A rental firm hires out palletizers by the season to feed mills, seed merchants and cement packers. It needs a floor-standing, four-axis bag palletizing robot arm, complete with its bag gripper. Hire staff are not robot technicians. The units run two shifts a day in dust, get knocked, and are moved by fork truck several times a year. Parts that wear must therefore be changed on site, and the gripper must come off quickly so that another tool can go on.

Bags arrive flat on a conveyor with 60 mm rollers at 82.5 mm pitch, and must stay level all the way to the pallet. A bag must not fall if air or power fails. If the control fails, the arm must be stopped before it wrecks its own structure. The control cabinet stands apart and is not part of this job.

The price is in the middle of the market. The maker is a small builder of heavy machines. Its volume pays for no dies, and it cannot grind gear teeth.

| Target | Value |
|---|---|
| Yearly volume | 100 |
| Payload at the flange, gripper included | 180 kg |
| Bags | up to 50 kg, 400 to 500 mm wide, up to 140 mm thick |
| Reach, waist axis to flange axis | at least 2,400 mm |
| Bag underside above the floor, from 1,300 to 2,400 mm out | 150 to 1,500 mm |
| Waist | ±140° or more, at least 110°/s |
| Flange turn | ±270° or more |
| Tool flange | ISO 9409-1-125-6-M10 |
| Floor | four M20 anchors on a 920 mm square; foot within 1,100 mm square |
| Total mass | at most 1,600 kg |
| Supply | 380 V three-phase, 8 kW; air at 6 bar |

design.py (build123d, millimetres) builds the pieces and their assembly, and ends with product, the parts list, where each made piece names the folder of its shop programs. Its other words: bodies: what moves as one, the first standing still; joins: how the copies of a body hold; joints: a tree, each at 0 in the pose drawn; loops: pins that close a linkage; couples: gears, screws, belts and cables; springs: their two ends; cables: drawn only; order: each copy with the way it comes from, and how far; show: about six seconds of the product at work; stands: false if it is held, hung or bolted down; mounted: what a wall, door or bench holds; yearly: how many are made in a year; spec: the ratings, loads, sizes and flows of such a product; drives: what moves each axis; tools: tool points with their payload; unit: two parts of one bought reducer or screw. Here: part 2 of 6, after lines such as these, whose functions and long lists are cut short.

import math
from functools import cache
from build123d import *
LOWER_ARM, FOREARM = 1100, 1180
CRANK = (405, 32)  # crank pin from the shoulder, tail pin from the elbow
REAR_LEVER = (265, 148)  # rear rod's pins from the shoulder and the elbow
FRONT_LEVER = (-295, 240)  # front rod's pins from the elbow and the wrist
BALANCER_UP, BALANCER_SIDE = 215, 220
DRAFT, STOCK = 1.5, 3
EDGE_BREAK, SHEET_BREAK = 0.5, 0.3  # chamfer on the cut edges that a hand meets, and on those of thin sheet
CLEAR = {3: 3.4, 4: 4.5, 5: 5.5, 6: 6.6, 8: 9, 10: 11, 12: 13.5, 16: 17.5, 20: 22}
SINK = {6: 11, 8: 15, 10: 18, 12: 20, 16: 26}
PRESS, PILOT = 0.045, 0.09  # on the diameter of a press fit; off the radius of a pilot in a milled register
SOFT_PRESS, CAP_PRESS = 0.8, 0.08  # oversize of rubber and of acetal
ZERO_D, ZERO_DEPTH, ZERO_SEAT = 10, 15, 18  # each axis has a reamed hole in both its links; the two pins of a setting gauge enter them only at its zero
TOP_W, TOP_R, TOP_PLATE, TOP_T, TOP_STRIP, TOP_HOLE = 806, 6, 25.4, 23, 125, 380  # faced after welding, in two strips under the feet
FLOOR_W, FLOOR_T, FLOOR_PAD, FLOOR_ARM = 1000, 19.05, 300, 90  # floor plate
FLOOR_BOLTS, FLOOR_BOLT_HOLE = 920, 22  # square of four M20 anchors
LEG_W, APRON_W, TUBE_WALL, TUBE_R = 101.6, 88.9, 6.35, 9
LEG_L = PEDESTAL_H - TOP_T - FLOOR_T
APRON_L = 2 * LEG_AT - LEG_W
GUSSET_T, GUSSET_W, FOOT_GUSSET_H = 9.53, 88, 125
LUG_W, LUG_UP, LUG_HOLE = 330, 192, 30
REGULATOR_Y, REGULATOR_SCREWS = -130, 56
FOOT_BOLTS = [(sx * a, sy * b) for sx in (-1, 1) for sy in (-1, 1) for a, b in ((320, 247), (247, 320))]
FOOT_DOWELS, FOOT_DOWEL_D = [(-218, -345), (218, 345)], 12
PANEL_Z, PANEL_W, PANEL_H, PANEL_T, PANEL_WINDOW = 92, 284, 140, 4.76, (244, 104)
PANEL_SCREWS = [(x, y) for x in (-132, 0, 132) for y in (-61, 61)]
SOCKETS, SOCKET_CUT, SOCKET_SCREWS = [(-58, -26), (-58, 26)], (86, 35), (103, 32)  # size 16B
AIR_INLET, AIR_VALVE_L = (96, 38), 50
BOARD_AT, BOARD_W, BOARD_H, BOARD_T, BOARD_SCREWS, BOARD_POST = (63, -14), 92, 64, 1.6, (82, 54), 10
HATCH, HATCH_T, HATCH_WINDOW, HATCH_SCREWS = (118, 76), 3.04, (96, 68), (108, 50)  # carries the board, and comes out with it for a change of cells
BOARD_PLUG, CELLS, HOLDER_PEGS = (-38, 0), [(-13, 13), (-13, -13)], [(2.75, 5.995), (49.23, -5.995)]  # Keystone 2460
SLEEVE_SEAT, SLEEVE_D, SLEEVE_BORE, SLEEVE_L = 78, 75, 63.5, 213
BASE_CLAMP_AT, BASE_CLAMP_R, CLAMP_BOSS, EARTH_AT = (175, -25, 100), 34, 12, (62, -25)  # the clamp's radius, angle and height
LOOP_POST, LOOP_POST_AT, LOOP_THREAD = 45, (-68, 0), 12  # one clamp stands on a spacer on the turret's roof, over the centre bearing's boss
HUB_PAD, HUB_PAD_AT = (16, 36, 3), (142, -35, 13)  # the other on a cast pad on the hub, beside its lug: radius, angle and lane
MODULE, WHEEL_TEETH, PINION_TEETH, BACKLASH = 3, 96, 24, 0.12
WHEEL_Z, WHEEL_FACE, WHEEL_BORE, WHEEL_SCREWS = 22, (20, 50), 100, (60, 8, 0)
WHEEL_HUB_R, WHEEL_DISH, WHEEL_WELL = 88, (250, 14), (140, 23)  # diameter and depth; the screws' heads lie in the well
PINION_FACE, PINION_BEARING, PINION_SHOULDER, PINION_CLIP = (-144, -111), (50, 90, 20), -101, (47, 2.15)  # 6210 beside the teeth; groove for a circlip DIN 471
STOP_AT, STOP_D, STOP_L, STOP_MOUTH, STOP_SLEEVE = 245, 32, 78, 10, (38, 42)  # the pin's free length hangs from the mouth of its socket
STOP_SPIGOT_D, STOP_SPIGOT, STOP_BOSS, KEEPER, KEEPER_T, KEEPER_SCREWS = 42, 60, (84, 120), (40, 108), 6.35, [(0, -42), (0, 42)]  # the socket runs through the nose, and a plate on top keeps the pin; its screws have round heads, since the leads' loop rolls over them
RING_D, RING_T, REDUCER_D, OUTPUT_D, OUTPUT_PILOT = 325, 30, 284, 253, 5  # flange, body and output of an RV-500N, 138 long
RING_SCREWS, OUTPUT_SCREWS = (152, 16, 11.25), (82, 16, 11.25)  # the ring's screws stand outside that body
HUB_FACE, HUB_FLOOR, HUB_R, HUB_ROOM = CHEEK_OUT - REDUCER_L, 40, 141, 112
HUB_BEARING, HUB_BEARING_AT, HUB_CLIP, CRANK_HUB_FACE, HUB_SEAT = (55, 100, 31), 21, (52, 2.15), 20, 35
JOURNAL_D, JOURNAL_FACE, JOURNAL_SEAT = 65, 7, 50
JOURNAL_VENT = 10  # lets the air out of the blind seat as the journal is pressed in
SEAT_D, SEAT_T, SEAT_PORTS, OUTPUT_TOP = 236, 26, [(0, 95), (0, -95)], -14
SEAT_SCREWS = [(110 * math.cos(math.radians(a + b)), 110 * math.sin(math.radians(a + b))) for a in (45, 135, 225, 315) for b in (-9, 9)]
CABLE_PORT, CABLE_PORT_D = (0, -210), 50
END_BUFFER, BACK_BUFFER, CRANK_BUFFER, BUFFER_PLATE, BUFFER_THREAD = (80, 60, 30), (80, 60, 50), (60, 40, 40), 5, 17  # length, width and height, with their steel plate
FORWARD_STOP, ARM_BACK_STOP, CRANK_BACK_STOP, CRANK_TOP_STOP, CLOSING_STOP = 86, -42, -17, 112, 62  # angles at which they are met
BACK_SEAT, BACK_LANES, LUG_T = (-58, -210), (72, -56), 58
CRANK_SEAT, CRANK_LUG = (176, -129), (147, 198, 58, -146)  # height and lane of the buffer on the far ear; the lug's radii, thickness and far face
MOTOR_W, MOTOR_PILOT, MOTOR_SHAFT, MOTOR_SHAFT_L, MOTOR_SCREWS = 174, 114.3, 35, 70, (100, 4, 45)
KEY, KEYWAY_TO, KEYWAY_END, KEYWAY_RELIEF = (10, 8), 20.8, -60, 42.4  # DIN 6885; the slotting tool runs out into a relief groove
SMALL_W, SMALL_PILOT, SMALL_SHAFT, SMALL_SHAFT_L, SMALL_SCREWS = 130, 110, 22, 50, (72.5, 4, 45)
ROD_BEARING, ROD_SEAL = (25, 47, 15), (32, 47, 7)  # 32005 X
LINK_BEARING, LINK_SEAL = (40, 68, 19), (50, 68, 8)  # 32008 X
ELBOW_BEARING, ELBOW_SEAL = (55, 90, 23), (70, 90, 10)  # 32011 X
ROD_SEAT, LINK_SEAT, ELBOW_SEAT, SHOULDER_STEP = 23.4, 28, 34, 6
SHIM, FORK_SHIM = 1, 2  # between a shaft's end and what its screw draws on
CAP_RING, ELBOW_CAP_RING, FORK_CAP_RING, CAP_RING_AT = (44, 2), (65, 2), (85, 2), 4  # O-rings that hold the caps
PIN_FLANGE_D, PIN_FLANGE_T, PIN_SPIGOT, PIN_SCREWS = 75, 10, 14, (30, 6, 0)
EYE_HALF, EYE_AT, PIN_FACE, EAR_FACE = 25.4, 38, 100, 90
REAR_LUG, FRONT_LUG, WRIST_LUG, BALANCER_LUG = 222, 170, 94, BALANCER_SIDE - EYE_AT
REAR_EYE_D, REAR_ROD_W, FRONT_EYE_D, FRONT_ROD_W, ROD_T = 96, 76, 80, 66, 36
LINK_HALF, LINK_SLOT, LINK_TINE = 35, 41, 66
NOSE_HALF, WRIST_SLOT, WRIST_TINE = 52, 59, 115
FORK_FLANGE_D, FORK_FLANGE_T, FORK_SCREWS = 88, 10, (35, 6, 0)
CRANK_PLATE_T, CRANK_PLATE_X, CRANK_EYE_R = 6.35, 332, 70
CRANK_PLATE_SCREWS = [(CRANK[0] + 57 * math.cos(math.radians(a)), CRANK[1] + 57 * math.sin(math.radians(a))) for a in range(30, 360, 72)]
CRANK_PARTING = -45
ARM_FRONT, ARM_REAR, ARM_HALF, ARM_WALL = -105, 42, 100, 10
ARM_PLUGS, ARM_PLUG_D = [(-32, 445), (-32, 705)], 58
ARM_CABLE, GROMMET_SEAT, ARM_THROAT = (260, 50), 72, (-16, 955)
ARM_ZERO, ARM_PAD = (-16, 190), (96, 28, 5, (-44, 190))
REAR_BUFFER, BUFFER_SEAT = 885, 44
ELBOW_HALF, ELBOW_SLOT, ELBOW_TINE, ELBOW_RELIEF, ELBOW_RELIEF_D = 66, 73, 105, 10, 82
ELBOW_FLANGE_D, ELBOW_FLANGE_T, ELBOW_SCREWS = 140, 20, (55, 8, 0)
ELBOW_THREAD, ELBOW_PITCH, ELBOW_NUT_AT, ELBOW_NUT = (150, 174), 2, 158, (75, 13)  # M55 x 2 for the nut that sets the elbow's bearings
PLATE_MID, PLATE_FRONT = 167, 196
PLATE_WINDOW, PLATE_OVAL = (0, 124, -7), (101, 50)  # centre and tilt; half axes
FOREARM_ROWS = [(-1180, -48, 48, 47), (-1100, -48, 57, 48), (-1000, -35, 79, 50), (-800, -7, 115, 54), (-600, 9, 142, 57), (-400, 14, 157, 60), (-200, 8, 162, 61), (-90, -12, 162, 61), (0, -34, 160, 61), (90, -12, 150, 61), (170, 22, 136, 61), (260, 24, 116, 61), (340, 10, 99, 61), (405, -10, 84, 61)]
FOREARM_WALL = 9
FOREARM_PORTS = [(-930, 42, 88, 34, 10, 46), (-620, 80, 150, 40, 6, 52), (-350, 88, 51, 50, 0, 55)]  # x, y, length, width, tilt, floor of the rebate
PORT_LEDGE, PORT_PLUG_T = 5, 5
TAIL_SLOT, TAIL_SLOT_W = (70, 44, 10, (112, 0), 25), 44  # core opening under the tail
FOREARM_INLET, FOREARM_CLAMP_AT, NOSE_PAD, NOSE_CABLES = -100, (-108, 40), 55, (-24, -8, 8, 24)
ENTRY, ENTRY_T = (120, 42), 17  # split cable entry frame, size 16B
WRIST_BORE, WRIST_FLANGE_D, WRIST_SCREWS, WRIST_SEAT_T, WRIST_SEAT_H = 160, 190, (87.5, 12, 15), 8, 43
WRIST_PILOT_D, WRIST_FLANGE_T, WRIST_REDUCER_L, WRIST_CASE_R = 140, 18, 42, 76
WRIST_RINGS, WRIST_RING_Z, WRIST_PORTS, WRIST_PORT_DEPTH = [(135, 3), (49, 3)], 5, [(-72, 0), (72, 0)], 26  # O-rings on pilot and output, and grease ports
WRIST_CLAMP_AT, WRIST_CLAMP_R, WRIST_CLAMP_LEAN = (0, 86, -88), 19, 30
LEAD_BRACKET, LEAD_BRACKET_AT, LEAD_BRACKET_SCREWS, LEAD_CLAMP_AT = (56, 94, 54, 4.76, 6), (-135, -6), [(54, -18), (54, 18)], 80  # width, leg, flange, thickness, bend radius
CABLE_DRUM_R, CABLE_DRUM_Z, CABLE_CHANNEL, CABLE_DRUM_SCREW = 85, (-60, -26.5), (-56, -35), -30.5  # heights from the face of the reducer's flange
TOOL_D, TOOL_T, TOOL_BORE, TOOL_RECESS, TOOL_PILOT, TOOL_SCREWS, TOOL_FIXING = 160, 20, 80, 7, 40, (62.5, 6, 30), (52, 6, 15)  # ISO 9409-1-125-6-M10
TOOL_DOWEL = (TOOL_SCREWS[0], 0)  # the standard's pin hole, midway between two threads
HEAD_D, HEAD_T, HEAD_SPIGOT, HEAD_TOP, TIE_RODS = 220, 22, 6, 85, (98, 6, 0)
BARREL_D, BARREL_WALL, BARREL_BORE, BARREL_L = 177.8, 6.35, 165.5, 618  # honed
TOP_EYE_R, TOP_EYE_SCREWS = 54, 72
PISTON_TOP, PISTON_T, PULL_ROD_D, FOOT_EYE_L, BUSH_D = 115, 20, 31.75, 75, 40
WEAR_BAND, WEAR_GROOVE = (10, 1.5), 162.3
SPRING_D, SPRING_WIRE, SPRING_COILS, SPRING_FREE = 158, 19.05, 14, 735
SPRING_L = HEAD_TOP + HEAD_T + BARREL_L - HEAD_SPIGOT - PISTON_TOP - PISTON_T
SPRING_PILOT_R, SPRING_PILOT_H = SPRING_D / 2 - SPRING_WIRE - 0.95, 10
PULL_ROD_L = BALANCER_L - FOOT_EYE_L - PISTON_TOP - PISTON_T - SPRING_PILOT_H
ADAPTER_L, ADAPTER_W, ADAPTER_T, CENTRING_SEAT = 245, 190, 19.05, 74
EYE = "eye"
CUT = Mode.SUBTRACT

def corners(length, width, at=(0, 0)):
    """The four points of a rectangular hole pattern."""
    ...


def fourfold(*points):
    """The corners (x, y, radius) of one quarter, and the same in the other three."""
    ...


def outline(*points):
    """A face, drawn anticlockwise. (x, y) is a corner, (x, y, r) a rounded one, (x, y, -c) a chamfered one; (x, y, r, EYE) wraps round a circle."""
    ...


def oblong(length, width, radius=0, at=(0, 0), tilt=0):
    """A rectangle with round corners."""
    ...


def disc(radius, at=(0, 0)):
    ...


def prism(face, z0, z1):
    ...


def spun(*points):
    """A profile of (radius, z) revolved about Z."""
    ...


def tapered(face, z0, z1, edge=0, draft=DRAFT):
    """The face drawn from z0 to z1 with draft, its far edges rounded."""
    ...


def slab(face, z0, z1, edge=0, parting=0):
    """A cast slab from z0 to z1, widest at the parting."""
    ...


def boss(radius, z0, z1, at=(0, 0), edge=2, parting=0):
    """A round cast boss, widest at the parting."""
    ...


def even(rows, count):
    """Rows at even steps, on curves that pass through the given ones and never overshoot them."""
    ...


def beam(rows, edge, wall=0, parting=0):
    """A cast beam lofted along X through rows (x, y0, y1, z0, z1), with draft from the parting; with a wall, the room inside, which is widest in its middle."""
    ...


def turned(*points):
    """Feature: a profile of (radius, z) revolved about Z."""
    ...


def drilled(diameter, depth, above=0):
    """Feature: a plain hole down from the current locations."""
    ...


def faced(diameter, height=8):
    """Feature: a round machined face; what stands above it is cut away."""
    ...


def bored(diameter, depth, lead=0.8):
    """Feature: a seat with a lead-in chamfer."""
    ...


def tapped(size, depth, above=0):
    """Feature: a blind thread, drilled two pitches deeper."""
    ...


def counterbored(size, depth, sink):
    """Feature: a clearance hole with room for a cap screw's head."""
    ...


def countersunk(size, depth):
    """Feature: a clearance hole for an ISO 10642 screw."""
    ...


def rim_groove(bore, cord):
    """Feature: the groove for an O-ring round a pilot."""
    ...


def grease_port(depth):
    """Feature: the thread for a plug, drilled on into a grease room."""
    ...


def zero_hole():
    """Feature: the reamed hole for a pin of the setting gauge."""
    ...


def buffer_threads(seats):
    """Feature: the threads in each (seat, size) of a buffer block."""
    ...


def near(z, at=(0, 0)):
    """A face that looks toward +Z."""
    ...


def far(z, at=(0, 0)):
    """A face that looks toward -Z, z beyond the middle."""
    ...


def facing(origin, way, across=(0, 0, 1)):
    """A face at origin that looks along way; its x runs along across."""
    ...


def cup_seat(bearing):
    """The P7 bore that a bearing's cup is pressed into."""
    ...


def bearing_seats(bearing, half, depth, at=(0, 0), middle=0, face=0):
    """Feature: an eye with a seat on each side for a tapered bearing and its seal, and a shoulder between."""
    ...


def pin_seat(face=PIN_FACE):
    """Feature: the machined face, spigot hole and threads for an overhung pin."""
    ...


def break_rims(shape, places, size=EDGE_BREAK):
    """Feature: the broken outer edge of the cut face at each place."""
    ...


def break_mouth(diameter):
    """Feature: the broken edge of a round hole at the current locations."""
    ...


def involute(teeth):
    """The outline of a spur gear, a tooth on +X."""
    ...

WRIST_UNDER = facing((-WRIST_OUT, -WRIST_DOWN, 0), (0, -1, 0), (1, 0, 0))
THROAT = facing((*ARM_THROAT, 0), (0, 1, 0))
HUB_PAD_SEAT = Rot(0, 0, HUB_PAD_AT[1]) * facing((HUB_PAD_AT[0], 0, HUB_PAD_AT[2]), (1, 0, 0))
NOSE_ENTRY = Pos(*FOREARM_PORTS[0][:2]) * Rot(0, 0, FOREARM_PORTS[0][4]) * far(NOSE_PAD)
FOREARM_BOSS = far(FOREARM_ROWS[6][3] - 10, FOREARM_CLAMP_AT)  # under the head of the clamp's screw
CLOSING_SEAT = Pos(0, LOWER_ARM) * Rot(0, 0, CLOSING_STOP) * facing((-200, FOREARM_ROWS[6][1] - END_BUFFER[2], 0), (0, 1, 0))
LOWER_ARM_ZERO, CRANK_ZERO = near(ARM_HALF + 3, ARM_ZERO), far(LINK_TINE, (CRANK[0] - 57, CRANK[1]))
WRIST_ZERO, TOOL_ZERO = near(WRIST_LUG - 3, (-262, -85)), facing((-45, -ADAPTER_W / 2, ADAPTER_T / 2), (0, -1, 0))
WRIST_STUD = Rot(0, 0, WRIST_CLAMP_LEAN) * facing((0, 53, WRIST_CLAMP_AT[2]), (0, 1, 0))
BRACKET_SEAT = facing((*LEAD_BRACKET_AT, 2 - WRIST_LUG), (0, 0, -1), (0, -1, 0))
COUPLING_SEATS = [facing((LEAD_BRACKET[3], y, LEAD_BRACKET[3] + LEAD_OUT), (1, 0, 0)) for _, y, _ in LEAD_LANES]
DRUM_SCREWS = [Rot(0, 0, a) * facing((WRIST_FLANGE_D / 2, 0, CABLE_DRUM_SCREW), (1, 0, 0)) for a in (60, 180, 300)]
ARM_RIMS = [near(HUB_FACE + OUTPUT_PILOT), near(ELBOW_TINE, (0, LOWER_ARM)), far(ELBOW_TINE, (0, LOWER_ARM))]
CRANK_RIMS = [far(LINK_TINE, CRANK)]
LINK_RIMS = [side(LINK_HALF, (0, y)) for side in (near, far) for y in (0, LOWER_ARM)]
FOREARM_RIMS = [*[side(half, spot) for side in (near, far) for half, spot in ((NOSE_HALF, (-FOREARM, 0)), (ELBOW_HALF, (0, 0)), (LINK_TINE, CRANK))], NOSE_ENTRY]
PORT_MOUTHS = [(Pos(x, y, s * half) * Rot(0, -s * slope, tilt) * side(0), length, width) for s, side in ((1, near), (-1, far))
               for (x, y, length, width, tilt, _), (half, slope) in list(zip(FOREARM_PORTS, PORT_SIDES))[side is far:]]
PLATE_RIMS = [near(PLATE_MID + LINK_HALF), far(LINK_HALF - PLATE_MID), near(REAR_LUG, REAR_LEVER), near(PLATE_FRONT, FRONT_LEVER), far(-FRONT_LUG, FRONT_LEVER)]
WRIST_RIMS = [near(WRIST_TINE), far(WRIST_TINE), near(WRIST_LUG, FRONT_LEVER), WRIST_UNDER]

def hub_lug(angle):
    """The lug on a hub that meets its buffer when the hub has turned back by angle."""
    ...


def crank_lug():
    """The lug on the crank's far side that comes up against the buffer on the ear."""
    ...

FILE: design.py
@cache
def lower_arm_body():
    side = outline((0, 0, HUB_R, EYE), (ARM_REAR, 225, 220), (ARM_REAR, 1005, 80), (0, LOWER_ARM, 72, EYE), (ARM_FRONT, 1020, 150), (ARM_FRONT, 215, 500))
    relief = outline((-170, -170), (220, -170), (220, 330), (ARM_REAR + 1, 330), (ARM_REAR + 1, 150, 6), (-70, 150, 60), (-170, 40))
    pad = Rot(0, 0, HUB_PAD_AT[1]) * oblong(*HUB_PAD, (HUB_PAD_AT[0] - HUB_PAD[0] / 2, 0))
    with BuildPart() as body:
        add(slab(side, -ARM_HALF, ARM_HALF, 18))
        add([prism(pad, 0, BACK_LANES[0]), tapered(pad, 0, -CRANK_HUB_FACE)])
        add(tapered(relief, -ARM_HALF - 5, -10, 8), mode=CUT)  # room for the crank's hub
        add(boss(HUB_R - 5, 60, HUB_FACE + OUTPUT_PILOT + STOCK))
        add(tapered(hub_lug(ARM_BACK_STOP), BACK_LANES[0] - LUG_T / 2, BACK_LANES[0] + LUG_T / 2, 3))
        add(tapered(oblong(*ARM_PAD), ARM_HALF - 6, ARM_HALF + 3, 2))
        add([boss(68, 85, ELBOW_TINE + STOCK, (0, LOWER_ARM)), boss(68, -ELBOW_TINE - STOCK, -85, (0, LOWER_ARM))])
    return body.part


@cache
def lower_arm_room():
    front, rear, half = ARM_FRONT + ARM_WALL + 1, ARM_REAR - ARM_WALL - 1, ARM_HALF - ARM_WALL
    fork = outline((-180, 855), (-30, 955, 40), (110, 978), (110, 1230), (-180, 1230))
    cored, face, floor = JOURNAL_D / 2 - STOCK, -JOURNAL_FACE - STOCK, HUB_FACE - HUB_FLOOR + 1
    with BuildPart() as room:
        add(slab(outline((front, 168, 20), (rear, 168, 20), (rear, 942, 20), (-42, 940, 10), (front, 850, 20)), -half, half, 10))
        add(slab(fork, -ELBOW_SLOT, ELBOW_SLOT, 10))
        add(CLOSING_SEAT * prism(oblong(2 * ARM_HALF, END_BUFFER[1] - 10), -26, 0), mode=CUT)
        add([CLOSING_SEAT * prism(oblong(END_BUFFER[0] + 16, END_BUFFER[1] + 10, 8), 0, 50), THROAT * prism(disc(GROMMET_SEAT / 2), 0, 30), THROAT * prism(disc(CABLE_PORT_D / 2), -30, 0)])
        for spot in ARM_PLUGS:
            add(boss(ROD_BEARING[1] / 2 - 3, -ARM_HALF - 30, ARM_HALF + 30, spot))
        add(boss(HUB_ROOM, -45, HUB_FACE - HUB_FLOOR, edge=10))
        add(slab(oblong(90, 130, 15, (-32, 130)), 10, 58, 8))
        add(spun((cored, face), (52, face), (60, floor), (0, floor), (0, face + JOURNAL_SEAT), (cored - 1, face + JOURNAL_SEAT)), mode=CUT)  # boss for the journal
    return room.part


def make_lower_arm():
    with BuildPart() as arm:
        add(lower_arm_body())
        add(lower_arm_room(), mode=CUT)
        with Locations(near(HUB_FACE + OUTPUT_PILOT)):
            faced(2 * HUB_R)
            bored(OUTPUT_D, OUTPUT_PILOT)
        with Locations(near(HUB_FACE)), PolarLocations(*OUTPUT_SCREWS):
            tapped(16, 29)
        with Locations(far(JOURNAL_FACE)):
            faced(120)
            bored(JOURNAL_D, JOURNAL_SEAT)
        with Locations(near(ELBOW_TINE, (0, LOWER_ARM)), far(ELBOW_TINE, (0, LOWER_ARM))):
            faced(150)
        with Locations(near(ELBOW_TINE, (0, LOWER_ARM)), far(ELBOW_TINE - ELBOW_RELIEF, (0, LOWER_ARM))):
            bored(ELBOW_SEAL[0], ELBOW_TINE)
        with Locations(far(ELBOW_TINE, (0, LOWER_ARM))):
            drilled(ELBOW_RELIEF_D, ELBOW_RELIEF)
        with Locations(near(ELBOW_TINE, (0, LOWER_ARM))), PolarLocations(*ELBOW_SCREWS):
            tapped(10, 19)
        with Locations(*[side(ARM_HALF - 1, p) for p in ARM_PLUGS for side in (near, far)]):
            faced(ARM_PLUG_D + 2)
            bored(ROD_BEARING[1], ARM_WALL + 1)
        with Locations(facing((ARM_REAR - 3, *ARM_CABLE), (1, 0, 0))):
            faced(GROMMET_SEAT, 14)
            drilled(CABLE_PORT_D, 17)
        with Locations(facing((ARM_REAR - 3, REAR_BUFFER, 0), (1, 0, 0))):
            faced(BUFFER_SEAT)
            drilled(8, 12)
        buffer_threads([(CLOSING_SEAT, END_BUFFER)])
        with Locations(HUB_PAD_SEAT):
            tapped(6, LOOP_THREAD)
        with Locations(LOWER_ARM_ZERO):
            zero_hole()
        break_rims(arm.part, ARM_RIMS)
    return arm.part


CRANK_ROWS = [(40, -112, 60, -102, -26), (130, -134, 16, -100, -24), (175, -128, 22, -90, -16), (220, -115, 34, -78, 18), (280, -96, 52, -68, 50), (340, -70, 72, -64, 62), (405, -38, 86, -63, 62)]
# The hollow of the arm leaves the hub's floor whole under the reducer's screws, whose holes stand in its grease
CRANK_ROOM_ROWS = [(73, -124, 40, -70, -25), (130, -134, 16, -82, -24), (175, -128, 22, -84, -16), (220, -115, 34, -78, 16), (280, -96, 52, -68, 43), (339, -70, 72, -64, 48)]


@cache
def crank_body():
    with BuildPart() as body:
        add(beam(even(CRANK_ROWS, 12), 10, parting=CRANK_PARTING))
        add(boss(HUB_R - 3, -HUB_FACE - OUTPUT_PILOT - STOCK, -CRANK_HUB_FACE, edge=3, parting=CRANK_PARTING))
        add(slab(hub_lug(CRANK_BACK_STOP), BACK_LANES[1] - LUG_T / 2, BACK_LANES[1] + LUG_T / 2, 3, CRANK_PARTING))
        add(tapered(crank_lug(), -76, CRANK_LUG[3], 3, 1))
        add(boss(CRANK_EYE_R + 2, -LINK_TINE - STOCK, LINK_TINE - CRANK_PLATE_T + STOCK, CRANK, parting=CRANK_PARTING))
    return body.part


@cache
def crank_room():
    cored, floor = HUB_BEARING[1] / 2 - STOCK, HUB_FLOOR - HUB_FACE
    with BuildPart() as room:
        add(beam(even(CRANK_ROOM_ROWS, 9), 8, 14))
        add(boss(HUB_ROOM, HUB_FLOOR - HUB_FACE, 20, edge=10, parting=CRANK_PARTING))
        add(spun((cored - 1, floor - 1), (70, floor - 1), (66, -CRANK_HUB_FACE), (cored, -CRANK_HUB_FACE)), mode=CUT)  # boss for the hub bearing
        add(boss(cored - 6, floor - 4, floor + 4, parting=CRANK_PARTING))
        add(slab(outline((262, 70), (345, -20, 40), (385, -110), (520, -110), (520, 140), (262, 140)), -LINK_SLOT, LINK_SLOT, 6, CRANK_PARTING))
    return room.part


def make_crank():
    face = LINK_TINE - CRANK_PLATE_T
    with BuildPart() as crank:
        add(crank_body())
        add(crank_room(), mode=CUT)
        with Locations(far(HUB_FACE + OUTPUT_PILOT)):
            faced(2 * HUB_R)
            bored(OUTPUT_D, OUTPUT_PILOT)
        with Locations(far(HUB_FACE)), PolarLocations(*OUTPUT_SCREWS):
            tapped(16, 29)
        with Locations(near(-CRANK_HUB_FACE)):
            bored(HUB_BEARING[1], HUB_SEAT)
        with Locations(far(LINK_TINE, CRANK)):
            faced(2 * CRANK_EYE_R + 8)
            bored(LINK_SEAL[0], LINK_TINE)
        add(prism(oblong(220, 220, 0, (385, 0)), face, face + 10), mode=CUT)
        with Locations(near(face, CRANK)):
            bored(LINK_SEAL[0], LINK_TINE)
            with PolarLocations(*FORK_SCREWS):
                tapped(6, 12)
        with Locations(*[near(face, p) for p in CRANK_PLATE_SCREWS]):
            tapped(6, 12)
        with Locations(CRANK_ZERO):
            zero_hole()
        break_rims(crank.part, CRANK_RIMS)
    return crank.part


LINK_BOW, LINK_WALL = (24, 156, 210, 880), 10  # inner and outer edge, lower and upper bend


@cache
def drive_link_body():
    inner, outer, low, high = LINK_BOW
    side = outline((0, 0, 53, EYE), (outer, low, 220), (outer, high, 220), (0, LOWER_ARM, 53, EYE), (inner, high - 10, 200), (inner, low, 200))
    with BuildPart() as body:
        add(slab(side, 2 - LINK_HALF, LINK_HALF - 2, 16))
        add([boss(56, -LINK_HALF - STOCK, LINK_HALF + STOCK, (0, y)) for y in (0, LOWER_ARM)])
    return body.part


@cache
def drive_link_room():
    inner, outer, low, high = LINK_BOW
    inner, outer, half = inner + LINK_WALL + 1, outer - LINK_WALL - 1, LINK_HALF - 2 - LINK_WALL
    with BuildPart() as room:
        add(slab(outline((-14, 75, 12), (64, 50, 12), (outer, low + 3, 210), (outer, high - 3, 210), (64, 1046, 12), (-14, 1020, 12), (inner, high - 8, 210), (inner, low - 2, 210)), -half, half, 8))
        for y in (300, 550, 800):  # core openings
            add(slab(oblong(90, 56, 10, (outer + 15, y)), -13, 13, 6))
    return room.part


def make_drive_link():
    with BuildPart() as link:
        add(drive_link_body())
        add(drive_link_room(), mode=CUT)
        for y in (0, LOWER_ARM):
            bearing_seats(LINK_BEARING, LINK_HALF, LINK_SEAT, (0, y), face=116)
        break_rims(link.part, LINK_RIMS)
    return link.part


FOREARM_SECTIONS = even([(x, y0, y1, -half, half) for x, y0, y1, half in FOREARM_ROWS], 26)


@cache
def forearm_body():
    with BuildPart() as body:
        add(beam(FOREARM_SECTIONS, 14))
        add(boss(56, -NOSE_HALF - STOCK, NOSE_HALF + STOCK, (-FOREARM, 0)))
        add(boss(72, -ELBOW_HALF - STOCK, ELBOW_HALF + STOCK))
        add(boss(58, -LINK_TINE - STOCK, LINK_TINE + STOCK, CRANK))
        add(NOSE_ENTRY * tapered(oblong(ENTRY[0] + 8, ENTRY[1] + 8, 8), -10, STOCK))
    return body.part


@cache
def forearm_room():
    nose, tail = FOREARM_SECTIONS[1][0], FOREARM_SECTIONS[-2][0]
    with BuildPart() as room:
        add(beam(FOREARM_SECTIONS, 7, FOREARM_WALL))
        add(prism(oblong(tail - nose, 400, 0, ((nose + tail) / 2, 0)), -70, 70), mode=Mode.INTERSECT)
        add([prism(disc(68), -70, 70), boss(13, -70, -WRIST_CLAMP_R - CLAMP_BOSS, FOREARM_CLAMP_AT, parting=-70)], mode=CUT)
        add(slab(outline((250, -50), (500, -50), (500, 150), (362, 150), (332, 72, 40)), -LINK_SLOT, LINK_SLOT, 6))
        for x, y, length, width, tilt, _ in FOREARM_PORTS:
            add(slab(oblong(length - 2 * PORT_LEDGE, width - 2 * PORT_LEDGE, width / 2 - PORT_LEDGE - 1, (x, y), tilt), -90, 90))
        add(slab(oblong(52, 100, 12, (FOREARM_INLET, -30)), -34, 34, 10))  # cable way
        add(slab(oblong(*TAIL_SLOT), -TAIL_SLOT_W / 2, TAIL_SLOT_W / 2, 8))
    return room.part


def make_forearm():
    with BuildPart() as arm:
        add(forearm_body())
        add(forearm_room(), mode=CUT)
        bearing_seats(LINK_BEARING, NOSE_HALF, LINK_SEAT, (-FOREARM, 0), face=116)
        bearing_seats(ELBOW_BEARING, ELBOW_HALF, ELBOW_SEAT, face=148)
        with Locations(near(LINK_TINE, CRANK), far(LINK_TINE, CRANK)):
            faced(120)
            bored(LINK_SEAL[0], LINK_TINE)
        with Locations(near(LINK_TINE, CRANK)), PolarLocations(*FORK_SCREWS):
            tapped(6, 14)
        for x, y, length, width, tilt, floor in FOREARM_PORTS:
            rebate = oblong(length, width, width / 2, (x, y), tilt)
            add([prism(rebate, floor, 70), *([prism(rebate, -70, -floor)] if x != FOREARM_PORTS[0][0] else [])], mode=CUT)
        for place, length, width in PORT_MOUTHS:
            add(place * tapered(oblong(length + 2, width + 2, width / 2 + 1), 1 - EDGE_BREAK, -1 - EDGE_BREAK, draft=45), mode=CUT)
        with Locations(NOSE_ENTRY):
            add(prism(oblong(ENTRY[0] + 20, ENTRY[1] + 20), 0, 8), mode=CUT)
            with Locations(*corners(*SOCKET_SCREWS)):
                tapped(4, 10)
        with Locations(FOREARM_BOSS * near(10)):
            counterbored(8, 30, 10)
        break_rims(arm.part, FOREARM_RIMS)
    return arm.part


PLATE_PARTING = (FRONT_LUG + PLATE_FRONT) / 2


@cache
def elbow_plate_body():
    web = outline((0, 0, 57, EYE), (150, 72, 260), (*REAR_LEVER, 43, EYE), (10, 208, 1500), (*FRONT_LEVER, 38, EYE), (-175, 115, 500))
    oval = lambda z, grow: Pos(*PLATE_WINDOW[:2], PLATE_PARTING + z) * Rot(0, 0, PLATE_WINDOW[2]) * Wire.make_ellipse(*(half + grow for half in PLATE_OVAL))
    with BuildPart() as body:
        add(slab(web, FRONT_LUG + 2, PLATE_FRONT - 2, 5, PLATE_PARTING))
        add([Solid.make_loft([oval(0, 0), oval(side * 15, 1)], ruled=True) for side in (-1, 1)], mode=CUT)
        add(boss(61, PLATE_MID - LINK_HALF - STOCK, PLATE_MID + LINK_HALF + STOCK, parting=PLATE_PARTING))
        add(boss(42, FRONT_LUG - STOCK, PLATE_FRONT + STOCK, FRONT_LEVER, parting=PLATE_PARTING))
        add(boss(47, FRONT_LUG - 4, REAR_LUG + STOCK, REAR_LEVER, parting=PLATE_PARTING))
    return body.part


def make_elbow_plate():
    with BuildPart() as plate:
        add(elbow_plate_body())
        bearing_seats(LINK_BEARING, LINK_HALF, LINK_SEAT, middle=PLATE_MID, face=126)
        with Locations(near(REAR_LUG, REAR_LEVER), far(-FRONT_LUG, FRONT_LEVER)):
            pin_seat()
        with Locations(near(PLATE_FRONT, FRONT_LEVER)):
            faced(PIN_FACE)
            bored(cup_seat(ROD_BEARING), 12)
        break_rims(plate.part, PLATE_RIMS)
    return plate.part


@cache
def rod_body(length, width, eye):
    flute = oblong(length - eye - 44, width - 30, width / 2 - 16, (length / 2, 0))
    with BuildPart() as body:
        add(slab(oblong(length, width, 8, (length / 2, 0)), -ROD_T / 2, ROD_T / 2, 6))
        add([tapered(flute, side * (ROD_T / 2 + 1), side * (ROD_T / 2 - 9), 5, 15) for side in (-1, 1)], mode=CUT)
        add([boss(eye / 2, -EYE_HALF - STOCK, EYE_HALF + STOCK, (x, 0)) for x in (0, length)])
    return body.part


def rod_rims(length):
    return [side(EYE_HALF, (x, 0)) for side in (near, far) for x in (0, length)]


def levelling_rod(length, width, eye):
    with BuildPart() as rod:
        add(rod_body(length, width, eye))
        for x in (0, length):
            bearing_seats(ROD_BEARING, EYE_HALF, ROD_SEAT, (x, 0), face=PIN_FACE)
        break_rims(rod.part, rod_rims(length))
    return rod.part


def make_rear_rod():
    return levelling_rod(LOWER_ARM, REAR_ROD_W, REAR_EYE_D)


def make_front_rod():
    return levelling_rod(FOREARM, FRONT_ROD_W, FRONT_EYE_D)

@cache
def wrist_body():
    inner, outer = WRIST_LUG - 25, WRIST_LUG - 2
    frame = outline((-300, -102, 8), (-120, -102, 80), (0, 0, 50, EYE), (-72, 58, 60), (-205, 172, 200), (*FRONT_LEVER, 38, EYE), (-314, 150, 300))
    window = outline((-268, -64, 8), (-210, -64, 60), (-92, 8, 22), (-268, 160, 18))
    tine = outline((-280, -102, 8), (-120, -102, 80), (0, 0, 50, EYE), (-130, -40, 80), (-280, -58, 8))  # far side
    floor = outline((-180, -100), (-120, -100, 80), (-58, -72, 6), (-72, -46, 6), (-180, -70))
    with BuildPart() as body:
        add(tapered(frame, inner, outer, 5))
        add(tapered(window, outer + 1, inner - 1, draft=3), mode=CUT)
        add(tapered(tine, -inner, -outer, 5))
        add(slab(floor, -inner - 6, inner + 6))
        add(WRIST_UNDER * spun((0, -39), (101, -39, 5), (101, STOCK, 2), (0, STOCK)))
        add([boss(54, WRIST_SLOT, WRIST_TINE + STOCK), boss(54, -WRIST_TINE - STOCK, -WRIST_SLOT)])
        add(boss(42, inner - 3, WRIST_LUG + STOCK, FRONT_LEVER))
        add(WRIST_UNDER * prism(disc(WRIST_BORE / 2 - 4), -40, 10), mode=CUT)
    return body.part


def make_wrist_housing():
    with BuildPart() as housing:
        add(wrist_body())
        with Locations(WRIST_UNDER):
            faced(210)
            bored(WRIST_BORE, WRIST_SEAT_H + 2)
            with PolarLocations(*WRIST_SCREWS):
                tapped(8, 22)
        with Locations(near(WRIST_TINE), far(WRIST_TINE)):
            faced(112)
            bored(LINK_SEAL[0], WRIST_TINE)
        with Locations(near(WRIST_TINE)), PolarLocations(*FORK_SCREWS):
            tapped(6, 14)
        with Locations(near(WRIST_LUG, FRONT_LEVER)):
            pin_seat()
        with Locations(WRIST_STUD):
            tapped(8, 13, 1)
        with Locations(BRACKET_SEAT):
            with Locations(*LEAD_BRACKET_SCREWS):
                tapped(6, 13)
            with Locations((LEAD_CLAMP_AT, 0)):
                tapped(8, 13)
        with Locations(WRIST_ZERO):
            faced(ZERO_SEAT)
            zero_hole()
        break_rims(housing.part, WRIST_RIMS)
    return housing.part


# ---------------------------------------------------------------- pedestal and base fittings


def box_tube(width, length):
    with BuildPart() as tube:
        with BuildSketch():
            RectangleRounded(width, width, TUBE_R)
            RectangleRounded(width - 2 * TUBE_WALL, width - 2 * TUBE_WALL, TUBE_R - TUBE_WALL, mode=CUT)
        extrude(amount=length)
    return tube.part


def plate(face, thickness):
    with BuildPart() as blank:
        extrude(face, thickness, dir=(0, 0, 1))
    return blank.part


def make_pedestal_leg():
    return box_tube(LEG_W, LEG_L)


def make_pedestal_apron():
    return box_tube(APRON_W, APRON_L)


def top_blank():
    with BuildPart() as blank:
        with BuildSketch():
            RectangleRounded(TOP_W, TOP_W, TOP_R)
            Circle(TOP_HOLE / 2, mode=CUT)
        extrude(amount=TOP_PLATE)
    return blank.part


def make_pedestal_top():
    with BuildPart() as top:
        add(top_blank())
        add([prism(oblong(TOP_W, TOP_W, 0, (0, s * (TOP_STRIP + TOP_W / 2))), TOP_T, TOP_PLATE) for s in (-1, 1)], mode=CUT)
        lands = top.edges().filter_by(Plane.XY).filter_by(GeomType.LINE).group_by(Axis.Z)[-1]
        strips = [edge for edge in top.edges().filter_by_position(Axis.Z, TOP_T - 0.1, TOP_T + 0.1) if abs(edge.center().Y) > TOP_HOLE / 2 + 1]
        chamfer([*lands, *strips], EDGE_BREAK)
        break_rims(top.part, [far(0)])
        with Locations(*[near(TOP_T, p) for p in FOOT_BOLTS]):
            drilled(20, TOP_T)
        with Locations(*[near(TOP_T, p) for p in FOOT_DOWELS]):
            drilled(FOOT_DOWEL_D, TOP_T)
        with Locations(*[facing((TOP_W / 2, REGULATOR_Y + s * REGULATOR_SCREWS / 2, TOP_T / 2), (1, 0, 0)) for s in (-1, 1)]):
            tapped(6, 12)
    return top.part


def floor_blank():
    out, pad = FLOOR_W / 2, FLOOR_W / 2 - FLOOR_PAD
    quarter = [(FLOOR_ARM * 1.6, 0, 30), (pad + FLOOR_ARM * 1.6, pad, 30), (out, pad, 15), (out, out, 15), (pad, out, 15), (pad, pad + FLOOR_ARM * 1.6, 30)]
    with BuildPart() as blank:
        extrude(outline(*fourfold(*quarter)), FLOOR_T, dir=(0, 0, 1))
        with Locations(*[near(FLOOR_T, p) for p in corners(FLOOR_BOLTS, FLOOR_BOLTS)]):
            drilled(FLOOR_BOLT_HOLE, FLOOR_T)
    return blank.part


def make_floor_plate():
    with BuildPart() as floor:
        add(floor_blank())
        break_rims(floor.part, [far(0), near(FLOOR_T)])
        with Locations(far(0), near(FLOOR_T)), Locations(*corners(FLOOR_BOLTS, FLOOR_BOLTS)):
            break_mouth(FLOOR_BOLT_HOLE)
    return floor.part


def gusset(width, height):
    return plate(outline((0, 0, -10), (width, 0), (width, 6), (6, height), (0, height)), GUSSET_T)


def make_top_gusset():
    return gusset(GUSSET_W, GUSSET_W)


def make_foot_gusset():
    return gusset(GUSSET_W, FOOT_GUSSET_H)


def lug_blank():
    with BuildPart() as lug:
        extrude(outline((-LUG_W / 2, 0), (LUG_W / 2, 0), (LUG_W / 2, 20), (0, LUG_UP, 32, EYE), (-LUG_W / 2, 20)), FLOOR_T, dir=(0, 0, 1))
        with Locations(near(FLOOR_T, (0, LUG_UP))):
            drilled(LUG_HOLE, FLOOR_T)
    return lug.part


def make_lifting_lug():
    faces = far(0, (0, LUG_UP)), near(FLOOR_T, (0, LUG_UP))
    with BuildPart() as lug:
        add(lug_blank())
        break_rims(lug.part, faces)
        with Locations(*faces):
            break_mouth(LUG_HOLE)
    return lug.part


def make_connector_plate():
    with BuildPart() as panel:
        with BuildSketch():
            RectangleRounded(PANEL_W, PANEL_H, 6)
            with Locations(*SOCKETS):
                RectangleRounded(*SOCKET_CUT, 3, mode=CUT)
            with Locations(*PANEL_SCREWS):
                Circle(CLEAR[6] / 2, mode=CUT)
            with Locations(*[p for at in SOCKETS for p in corners(*SOCKET_SCREWS, at)], *corners(*HATCH_SCREWS, BOARD_AT)):
                Circle(4 / 2, mode=CUT)
            with Locations(BOARD_AT):
                RectangleRounded(*HATCH_WINDOW, 3, mode=CUT)
            with Locations(AIR_INLET):
                Circle(8.25, mode=CUT)
        extrude(amount=PANEL_T)
    return panel.part


def make_battery_hatch():
    with BuildPart() as hatch:
        with BuildSketch():
            RectangleRounded(*HATCH, 5)
            with Locations(*corners(*HATCH_SCREWS)):
                Circle(CLEAR[4] / 2, mode=CUT)
            with Locations(*corners(*BOARD_SCREWS)):
                Circle(CLEAR[3] / 2, mode=CUT)
        extrude(amount=HATCH_T)
    return hatch.part


def make_battery_board():
    with BuildPart() as board:
        with BuildSketch():
            Rectangle(BOARD_W, BOARD_H)
            with Locations(*corners(*BOARD_SCREWS)):
                Circle(1.6, mode=CUT)
            with Locations(*CELLS), Locations(*HOLDER_PEGS):
                Circle(2.64 / 2, mode=CUT)
        extrude(amount=BOARD_T)
    return board.part


def make_cable_sleeve():
    bore, seat = SLEEVE_BORE / 2, (SLEEVE_SEAT + 2 * PRESS) / 2
    with BuildPart() as sleeve:
        turned((bore, -5, 4), (41, -5, -0.5), (41, 0), (seat, 0), (seat, 33, -0.8), (SLEEVE_D / 2, 33), (SLEEVE_D / 2, SLEEVE_L, -1), (bore, SLEEVE_L, -2))
    return sleeve.part


# ---------------------------------------------------------------- drive parts




def make_waist_wheel():
    low, high = WHEEL_FACE
    with BuildPart() as wheel:
        extrude(Pos(0, 0, low) * involute(WHEEL_TEETH), high - low, dir=(0, 0, 1))
        turned((0, 0), (WHEEL_HUB_R, 0, -1), (WHEEL_HUB_R, low), (0, low))
        with Locations(near(high)):
            bored(*WHEEL_DISH)
            drilled(*WHEEL_WELL)
        with Locations(far(0)):
            bored(WHEEL_BORE, high)
        with Locations(near(high - WHEEL_WELL[1])), PolarLocations(*WHEEL_SCREWS):
            drilled(CLEAR[8], high)
    return wheel.part


def make_waist_pinion():
    """A ball bearing in the turret's neck takes the tooth force off the motor's shaft."""
    low, high = PINION_FACE
    seat, groove, clip = PINION_BEARING[0] / 2, PINION_CLIP[0] / 2, PINION_SHOULDER + PINION_BEARING[2]
    with BuildPart() as pinion:
        extrude(Pos(0, 0, low) * involute(PINION_TEETH), high - low, dir=(0, 0, 1))
        turned((0, high), (seat + 4, high), (seat + 4, PINION_SHOULDER, -0.5), (seat, PINION_SHOULDER), (seat, clip), (groove, clip), (groove, clip + PINION_CLIP[1]), (seat - 0.2, clip + PINION_CLIP[1]), (seat - 0.2, -8, -1.5), (0, -8))
        with Locations(near(-8)):
            bored(MOTOR_SHAFT, MOTOR_SHAFT_L - 8)
        add(prism(oblong(KEYWAY_TO, KEY[0], 0, (KEYWAY_TO / 2, 0)), KEYWAY_END, -8), mode=CUT)
        add(prism(disc(KEYWAY_RELIEF / 2), -MOTOR_SHAFT_L, KEYWAY_END), mode=CUT)
        with Locations(far(-low)):
            counterbored(12, 80, 13)
    return pinion.part


def make_hub_journal(stock=0):
    """Pressed to the floor of its seat in the lower arm's hub; the bearing's shoulder is z = 0."""
    r, spigot, clip = HUB_BEARING[0] / 2 + stock, (JOURNAL_D + PRESS) / 2 + stock, HUB_BEARING[2]
    foot, end = JOURNAL_FACE - JOURNAL_SEAT - HUB_BEARING_AT, clip + 7
    with BuildPart() as journal:
        turned((0, foot), (spigot, foot, -1.5), (spigot, 0, -0.5), (r, 0), (r, end, -1.5), (0, end))
        with Locations(near(end)):
            drilled(JOURNAL_VENT, end - foot)
        if not stock:
            add(Pos(0, 0, clip) * ring(HUB_CLIP[0], JOURNAL_D, HUB_CLIP[1]), mode=CUT)
    return journal.part


def make_motor_seat():
    out = SEAT_D / 2 - 0.05
    with BuildPart() as seat:
        turned((34, 0, -1), (out, 0, -1), (out, SEAT_T, -0.5), (MOTOR_PILOT / 2, SEAT_T, -0.8), (MOTOR_PILOT / 2, SEAT_T - 5), (28, SEAT_T - 5), (28, 9), (34, 9))
        with Locations(near(SEAT_T)):
            with PolarLocations(*MOTOR_SCREWS):
                tapped(12, 18)
            with Locations(*SEAT_SCREWS):
                counterbored(6, SEAT_T, 7)
            with Locations(*SEAT_PORTS):
                grease_port(SEAT_T)
    return seat.part


def make_wrist_motor_seat():
    out, top = WRIST_BORE / 2 - PILOT, WRIST_SEAT_H
    with BuildPart() as seat:
        turned((WRIST_PILOT_D / 2, -WRIST_SEAT_T, -0.8), (WRIST_FLANGE_D / 2, -WRIST_SEAT_T, -0.5), (WRIST_FLANGE_D / 2, 0), (out, 0), (out, top, -1), (SMALL_PILOT / 2, top, -0.8), (SMALL_PILOT / 2, top - 5), (18, top - 5), (18, 28), (ROD_SEAL[1] / 2, 28), (ROD_SEAL[1] / 2, 20, -0.8), (WRIST_PILOT_D / 2, 20))
        with PolarLocations(*WRIST_SCREWS):
            drilled(CLEAR[8], WRIST_SEAT_T)
        with Locations(near(top)), PolarLocations(*SMALL_SCREWS):
            tapped(8, 15)
        with Locations(*[near(top, p) for p in WRIST_PORTS]):
            grease_port(WRIST_PORT_DEPTH)
    return seat.part


def tool_flange_blank():
    with BuildPart() as blank:
        turned((0, TOOL_RECESS), (TOOL_BORE / 2, TOOL_RECESS), (TOOL_BORE / 2, 0, -0.8), (TOOL_D / 2, 0, -1), (TOOL_D / 2, TOOL_T, -1), (TOOL_PILOT / 2 - 0.02, TOOL_T), (TOOL_PILOT / 2 - 0.02, TOOL_T + 4, -0.8), (0, TOOL_T + 4))
    return blank.part


def make_tool_flange():
    """Its working face is z = 0. The wrist's grease goes in at the motor seat and leaves, through the reducer, by the drain in the middle."""
    with BuildPart() as flange:
        add(tool_flange_blank())
        with Locations(far(0)):
            with PolarLocations(*TOOL_FIXING):
                counterbored(10, TOOL_T, 11)
            with PolarLocations(*TOOL_SCREWS):
                drilled(10, TOOL_T)
        with Locations(near(TOOL_T, TOOL_DOWEL)):
            drilled(10, TOOL_T)
        with Locations(far(-TOOL_RECESS)):
            grease_port(TOOL_T)
    return flange.part


def cable_drum_blank():
    seat, room, out, (low, high) = WRIST_CASE_R + 0.1, TOOL_D / 2 + 1.5, WRIST_FLANGE_D / 2, CABLE_DRUM_Z
    with BuildPart() as blank:
        turned((room, low, -0.8), (out, low, -1), (out, high, -0.5), (seat + 4, high), (seat + 4, -WRIST_FLANGE_T), (seat, -WRIST_FLANGE_T, -0.8), (seat, high - 12), (room, high - 12))
    return blank.part


def make_cable_drum():
    """Stands still on the reducer's case. The gripper's leads wind in its channel, clear of the screw heads and the turning gap."""
    out, (low, high) = WRIST_FLANGE_D / 2, CABLE_CHANNEL
    with BuildPart() as drum:
        add(cable_drum_blank())
        add(spun((CABLE_DRUM_R, low), (out - 1, low), (out + 1, low - 2), (out + 1, high + 2), (out - 1, high), (CABLE_DRUM_R, high)), mode=CUT)
        with Locations(*DRUM_SCREWS):
            drilled(4, 21)
    return drum.part


def bent_angle(width, leg, flange, thickness, radius):
    """Feature: a sheet with one square bend; its leg runs along X and its flange up Z."""
    section = outline((0, 0, radius + thickness), (leg, 0), (leg, thickness), (thickness, thickness, radius), (thickness, flange), (0, flange))
    extrude(Plane.XZ * section, width / 2, both=True)


def make_lead_bracket():
    thickness = LEAD_BRACKET[3]
    with BuildPart() as bracket:
        bent_angle(*LEAD_BRACKET)
        with Locations(*COUPLING_SEATS):
            drilled(16, thickness)
        with Locations(*[near(thickness, p) for p in LEAD_BRACKET_SCREWS]):
            drilled(CLEAR[6], thickness)
        with Locations(near(thickness, (LEAD_CLAMP_AT, 0))):
            drilled(CLEAR[8], thickness)
    return bracket.part


# ---------------------------------------------------------------- pivots

ROD_CONE = EYE_HALF - ROD_SEAT + ROD_BEARING[2]  # outer face of a cone, from the middle of its eye
LINK_CONE = LINK_HALF - LINK_SEAT + LINK_BEARING[2]
NOSE_CONE = NOSE_HALF - LINK_SEAT + LINK_BEARING[2]
ELBOW_CONE = ELBOW_HALF - ELBOW_SEAT + ELBOW_BEARING[2]
FIT = 0.015  # off the radius of what slides into a bore
GRINDING = 0.1  # the stock that journals, seats and seal lands have as turned


def make_rod_pin(stock=0):
    r, land, end = ROD_BEARING[0] / 2 + stock, ROD_SEAL[0] / 2 + stock, EYE_AT + ROD_CONE - SHIM
    with BuildPart() as pin:
        turned((0, -PIN_SPIGOT), (r - FIT, -PIN_SPIGOT, -0.8), (r - FIT, 0), (PIN_FLANGE_D / 2, 0, -0.5), (PIN_FLANGE_D / 2, PIN_FLANGE_T, -0.5), (land, PIN_FLANGE_T), (land, EYE_AT - ROD_CONE, -0.8), (r, EYE_AT - ROD_CONE), (r, end, -0.8), (0, end))
        with Locations(near(PIN_FLANGE_T)), PolarLocations(*PIN_SCREWS):
            counterbored(6, PIN_FLANGE_T, 6.2)
        with Locations(near(end)):
            tapped(8, 21)
    return pin.part


def end_plate(diameter, thickness, screw):
    r, rim = CLEAR[screw] / 2, 1.12 * screw
    with BuildPart() as washer:
        turned((r, 0), (diameter / 2, 0, -0.5), (diameter / 2, thickness, -0.5), (rim, thickness), (r, thickness - rim + r))
    return washer.part


def make_rod_retainer():
    return end_plate(33, 6, 8)


def make_elbow_retainer():
    return end_plate(52, 10, 12)


def fork_shaft(cone, tine, stock=0):
    r, body = LINK_BEARING[0] / 2 + stock, LINK_SEAL[0] / 2 - FIT + stock
    with BuildPart() as shaft:
        turned((0, 14 - tine), (r, 14 - tine, -1), (r, cone), (body, cone, -1), (body, tine), (FORK_FLANGE_D / 2, tine, -0.5), (FORK_FLANGE_D / 2, tine + FORK_FLANGE_T, -1), (0, tine + FORK_FLANGE_T))
        with Locations(near(tine + FORK_FLANGE_T)), PolarLocations(*FORK_SCREWS):
            counterbored(6, FORK_FLANGE_T, 6.2)
        with Locations(far(tine - 14)):
            tapped(12, 23)
        with Locations(near(tine + FORK_FLANGE_T - CAP_RING_AT)):
            rim_groove(*FORK_CAP_RING)
    return shaft.part


def fork_sleeve(cone, tine, stock=0):
    """Slides in the far tine; its screw draws it onto the cone, as far as the shim lets it."""
    bore, body, top, floor = LINK_BEARING[0] / 2 + FIT - stock, LINK_SEAL[0] / 2 - FIT + stock, tine + FORK_FLANGE_T, tine - 14 + FORK_SHIM
    with BuildPart() as sleeve:
        turned((bore, cone, -0.5), (body, cone, -0.8), (body, tine + 1), (FORK_FLANGE_D / 2, tine + 1, -0.5), (FORK_FLANGE_D / 2, top, -1), (SINK[12] / 2, top), (SINK[12] / 2, top - 13), (CLEAR[12] / 2, top - 13), (CLEAR[12] / 2, floor), (bore, floor))
        with Locations(near(top - CAP_RING_AT)):
            rim_groove(*FORK_CAP_RING)
    return sleeve.part


def make_link_shaft():
    return fork_shaft(LINK_CONE, LINK_TINE)


def make_link_sleeve():
    return fork_sleeve(LINK_CONE, LINK_TINE)


def make_wrist_shaft():
    return fork_shaft(NOSE_CONE, WRIST_TINE)


def make_wrist_sleeve():
    return fork_sleeve(NOSE_CONE, WRIST_TINE)


def make_elbow_shaft(stock=0):
    """Carries the elbow plate, the forearm and the balancer's head, each against a shoulder of its own."""
    small, main, body, land = (r + stock for r in (LINK_BEARING[0] / 2, ELBOW_BEARING[0] / 2, ELBOW_SEAL[0] / 2 - FIT, LINK_SEAL[0] / 2))
    thread, start, end = ELBOW_BEARING[0] / 2, -ELBOW_THREAD[0], -ELBOW_THREAD[1]
    far_end, near_end, flange = SHIM - BALANCER_SIDE - LINK_CONE, PLATE_MID + LINK_CONE - SHIM, ELBOW_TINE + ELBOW_FLANGE_T
    with BuildPart() as shaft:
        turned((0, far_end), (small, far_end, -1), (small, LINK_CONE - BALANCER_SIDE), (land, LINK_CONE - BALANCER_SIDE, -1), (land, end), (thread, end, -1.3), *([(thread, start), (main, start + 1)] if stock else []), (main, ELBOW_CONE), (body, ELBOW_CONE, -1), (body, ELBOW_TINE), (ELBOW_FLANGE_D / 2, ELBOW_TINE, -0.5), (ELBOW_FLANGE_D / 2, flange, -1), (land, flange), (land, PLATE_MID - LINK_CONE, -1), (small, PLATE_MID - LINK_CONE), (small, near_end, -1), (0, near_end))
        with Locations(near(flange)), PolarLocations(*ELBOW_SCREWS):
            counterbored(10, ELBOW_FLANGE_T, 11)
        with Locations(near(near_end), far(-far_end)):
            tapped(12, 23)
    return shaft.part


def make_elbow_sleeve(stock=0):
    """Slides in the far tine; the nut presses it onto the cone."""
    bore, body = ELBOW_BEARING[0] / 2 + FIT - stock, ELBOW_SEAL[0] / 2 - FIT + stock
    with BuildPart() as sleeve:
        turned((bore, ELBOW_CONE, -0.8), (body, ELBOW_CONE, -1), (body, ELBOW_NUT_AT, -1), (bore, ELBOW_NUT_AT, -0.8))
    return sleeve.part


def push_cap(diameter, bore, seal, height, hollow, crown):
    """A black cap whose spigot is pushed into a bore, where its O-ring holds it."""
    r, spigot = diameter / 2, (bore + CAP_PRESS) / 2
    with BuildPart() as cap:
        turned((0, hollow), (spigot - 4, hollow), (spigot - 4, -8), (spigot, -8, -0.8), (spigot, 0), (r, 0), (r, height, crown), (0, height))
        with Locations(near(-CAP_RING_AT)):
            rim_groove(*seal)
    return cap.part


def make_rear_rod_cap():
    return push_cap(REAR_EYE_D + 2, cup_seat(ROD_BEARING), CAP_RING, 8, 2, 3)


def make_front_rod_cap():
    return push_cap(FRONT_EYE_D, cup_seat(ROD_BEARING), CAP_RING, 7, 2, 3)


def make_elbow_cap():
    return push_cap(116, cup_seat(LINK_BEARING), ELBOW_CAP_RING, 13, 4, 10)


def make_arm_plug():
    return push_cap(ARM_PLUG_D, ROD_BEARING[1], CAP_RING, 4, 0, 2)


def make_fork_cap():
    """Pushed over a shaft's flange, whose outer face is z = 0."""
    bore = (FORK_FLANGE_D - CAP_PRESS) / 2
    with BuildPart() as cap:
        turned((0, 0), (bore, 0), (bore, -8, -0.8), (48, -8), (48, 4, 3), (0, 4))
    return cap.part


def port_plug(length, width):
    return plate(oblong(length + SOFT_PRESS, width + SOFT_PRESS, (width + SOFT_PRESS) / 2), PORT_PLUG_T)


def make_nose_plug():
    return port_plug(*FOREARM_PORTS[0][2:4])


def make_long_plug():
    return port_plug(*FOREARM_PORTS[1][2:4])


def make_round_plug():
    return port_plug(*FOREARM_PORTS[2][2:4])


def make_crank_plate():
    with BuildPart() as cheek:
        extrude(outline((CRANK_PLATE_X, -22, 4), (392, -50, 20), (*CRANK, CRANK_EYE_R, EYE), (CRANK_PLATE_X, 72, 4)), CRANK_PLATE_T, dir=(0, 0, 1))
        with Locations(near(CRANK_PLATE_T, CRANK)):
            drilled(LINK_SEAL[0] + 1, CRANK_PLATE_T)
            with PolarLocations(*FORK_SCREWS):
                drilled(CLEAR[6], CRANK_PLATE_T)
        with Locations(*[near(CRANK_PLATE_T, p) for p in CRANK_PLATE_SCREWS]):
            countersunk(6, CRANK_PLATE_T)
    return cheek.part


def make_stop_pin():
    """The base's lug strikes it 50 below its socket. It bends at 93 kN, and takes 5 kJ over 19 degrees of the waist, while the brake takes 2 kJ more.
    A bent pin is cut off below the nose; its stump and the new pin pass upward, under the hubs."""
    r, spigot = STOP_D / 2, STOP_SPIGOT_D / 2 - 0.1
    with BuildPart() as pin:
        turned((0, -STOP_SPIGOT), (spigot, -STOP_SPIGOT, -1), (spigot, 0, -0.8), (r, 0, 4), (r, STOP_L, -1.5), (0, STOP_L))
        with Locations(far(STOP_SPIGOT)):
            tapped(8, 16)
    return pin.part


def make_stop_keeper():
    with BuildPart() as keeper:
        with BuildSketch():
            RectangleRounded(*KEEPER, 8)
            with Locations((0, 0), *KEEPER_SCREWS):
                Circle(CLEAR[8] / 2, mode=CUT)
        extrude(amount=KEEPER_T)
    return keeper.part


# ---------------------------------------------------------------- balancer


def top_eye_outline(stock=0):
    return outline((-TOP_EYE_R, -HEAD_TOP - stock), (TOP_EYE_R, -HEAD_TOP - stock), (0, 0, TOP_EYE_R, EYE))


def make_balancer_eye():
    with BuildPart() as eye:
        extrude(Pos(0, 0, -LINK_HALF) * top_eye_outline(), 2 * LINK_HALF, dir=(0, 0, 1))
        bearing_seats(LINK_BEARING, LINK_HALF, LINK_SEAT)
        with Locations(*[facing((s * TOP_EYE_SCREWS / 2, -HEAD_TOP, 0), (0, -1, 0)) for s in (-1, 1)]):
            tapped(16, 26)
    return eye.part


def barrel_head(bore, pilot=0):
    spigot, top = BARREL_BORE / 2 - 0.1, HEAD_T + HEAD_SPIGOT
    seat = [(SPRING_PILOT_R, top), (SPRING_PILOT_R, top + pilot, -2)] if pilot else []
    turned((bore / 2, 0, -0.8 if bore else 0), (HEAD_D / 2, 0, -1.5), (HEAD_D / 2, HEAD_T, -1.5), (spigot, HEAD_T), (spigot, top, -1), *seat, (bore / 2, top + pilot))


def make_top_head():
    with BuildPart() as head:
        barrel_head(0)
        with Locations(near(HEAD_T)), PolarLocations(*TIE_RODS):
            drilled(12, HEAD_T)
        with Locations(far(0)), PolarLocations(*TIE_RODS):
            break_mouth(12)
        with Locations(*[near(HEAD_T + HEAD_SPIGOT, (s * TOP_EYE_SCREWS / 2, 0)) for s in (-1, 1)]):
            counterbored(16, HEAD_T + HEAD_SPIGOT, 16)
    return head.part


def make_bottom_head():
    with BuildPart() as head:
        barrel_head(BUSH_D, SPRING_PILOT_H)
        with Locations(near(HEAD_T)), PolarLocations(*TIE_RODS):
            drilled(CLEAR[12], HEAD_T)
        with Locations(far(0, (34, 0))):  # breather, by which the barrel is greased too
            drilled(6, HEAD_T + HEAD_SPIGOT + SPRING_PILOT_H)
    return head.part


def make_balancer_barrel():
    with BuildPart() as barrel:
        with BuildSketch():
            Circle(BARREL_D / 2)
            Circle(BARREL_BORE / 2, mode=CUT)
        extrude(amount=BARREL_L)
    return barrel.part


def make_guide_bush():
    bore, seat = PULL_ROD_D / 2 + 0.08, (BUSH_D + 2 * PRESS) / 2
    with BuildPart() as bush:
        turned((bore, -4, -0.5), (24, -4, -0.5), (24, 0), (seat, 0), (seat, HEAD_T + HEAD_SPIGOT, -0.8), (bore, HEAD_T + HEAD_SPIGOT, -0.5))
    return bush.part


def piston_blank():
    out, foot = BARREL_BORE / 2 - 0.75, -SPRING_PILOT_H
    with BuildPart() as blank:
        turned((CLEAR[16] / 2, foot), (SPRING_PILOT_R, foot, -2), (SPRING_PILOT_R, 0), (out, 0, -1), (out, PISTON_T, -1), (SINK[16] / 2, PISTON_T), (SINK[16] / 2, PISTON_T - 16), (CLEAR[16] / 2, PISTON_T - 16))
    return blank.part


def make_piston():
    """The spring bears on z = 0, round the pilot; only the wear band touches the barrel."""
    with BuildPart() as piston:
        add(piston_blank())
        add(Pos(0, 0, (PISTON_T - WEAR_BAND[0]) / 2) * ring(WEAR_GROOVE, BARREL_BORE, WEAR_BAND[0]), mode=CUT)
        with Locations(near(PISTON_T, (34, 0))):  # breather
            drilled(6, PISTON_T + SPRING_PILOT_H)
    return piston.part


def make_pull_rod():
    with BuildPart() as rod:
        with BuildSketch():
            Circle(PULL_ROD_D / 2)
        extrude(amount=PULL_ROD_L)
        with Locations(near(PULL_ROD_L), far(0)):
            tapped(16, 30)
    return rod.part


def foot_eye_outline(stock=0):
    return outline((0, 0, FRONT_EYE_D / 2, EYE), (24, FOOT_EYE_L - 12, 20), (24, FOOT_EYE_L + stock), (-24, FOOT_EYE_L + stock), (-24, FOOT_EYE_L - 12, 20))


def make_pull_rod_eye():
    with BuildPart() as eye:
        extrude(Pos(0, 0, -EYE_HALF) * foot_eye_outline(), 2 * EYE_HALF, dir=(0, 0, 1))
        bearing_seats(ROD_BEARING, EYE_HALF, ROD_SEAT)
        with Locations(facing((0, FOOT_EYE_L, 0), (0, 1, 0))):
            tapped(16, 25)
    return eye.part


def make_balancer_spring():
    with BuildPart() as spring:
        with BuildSketch():
            Circle(SPRING_D / 2)
            Circle(SPRING_D / 2 - SPRING_WIRE, mode=CUT)
        extrude(amount=SPRING_L)
    return spring.part


# ---------------------------------------------------------------- gripper


def adapter_blank():
    with BuildPart() as blank:
        with BuildSketch():
            RectangleRounded(ADAPTER_L, ADAPTER_W, 8)
            Circle(CENTRING_SEAT / 2 - 2, mode=CUT)
        extrude(amount=ADAPTER_T)
    return blank.part
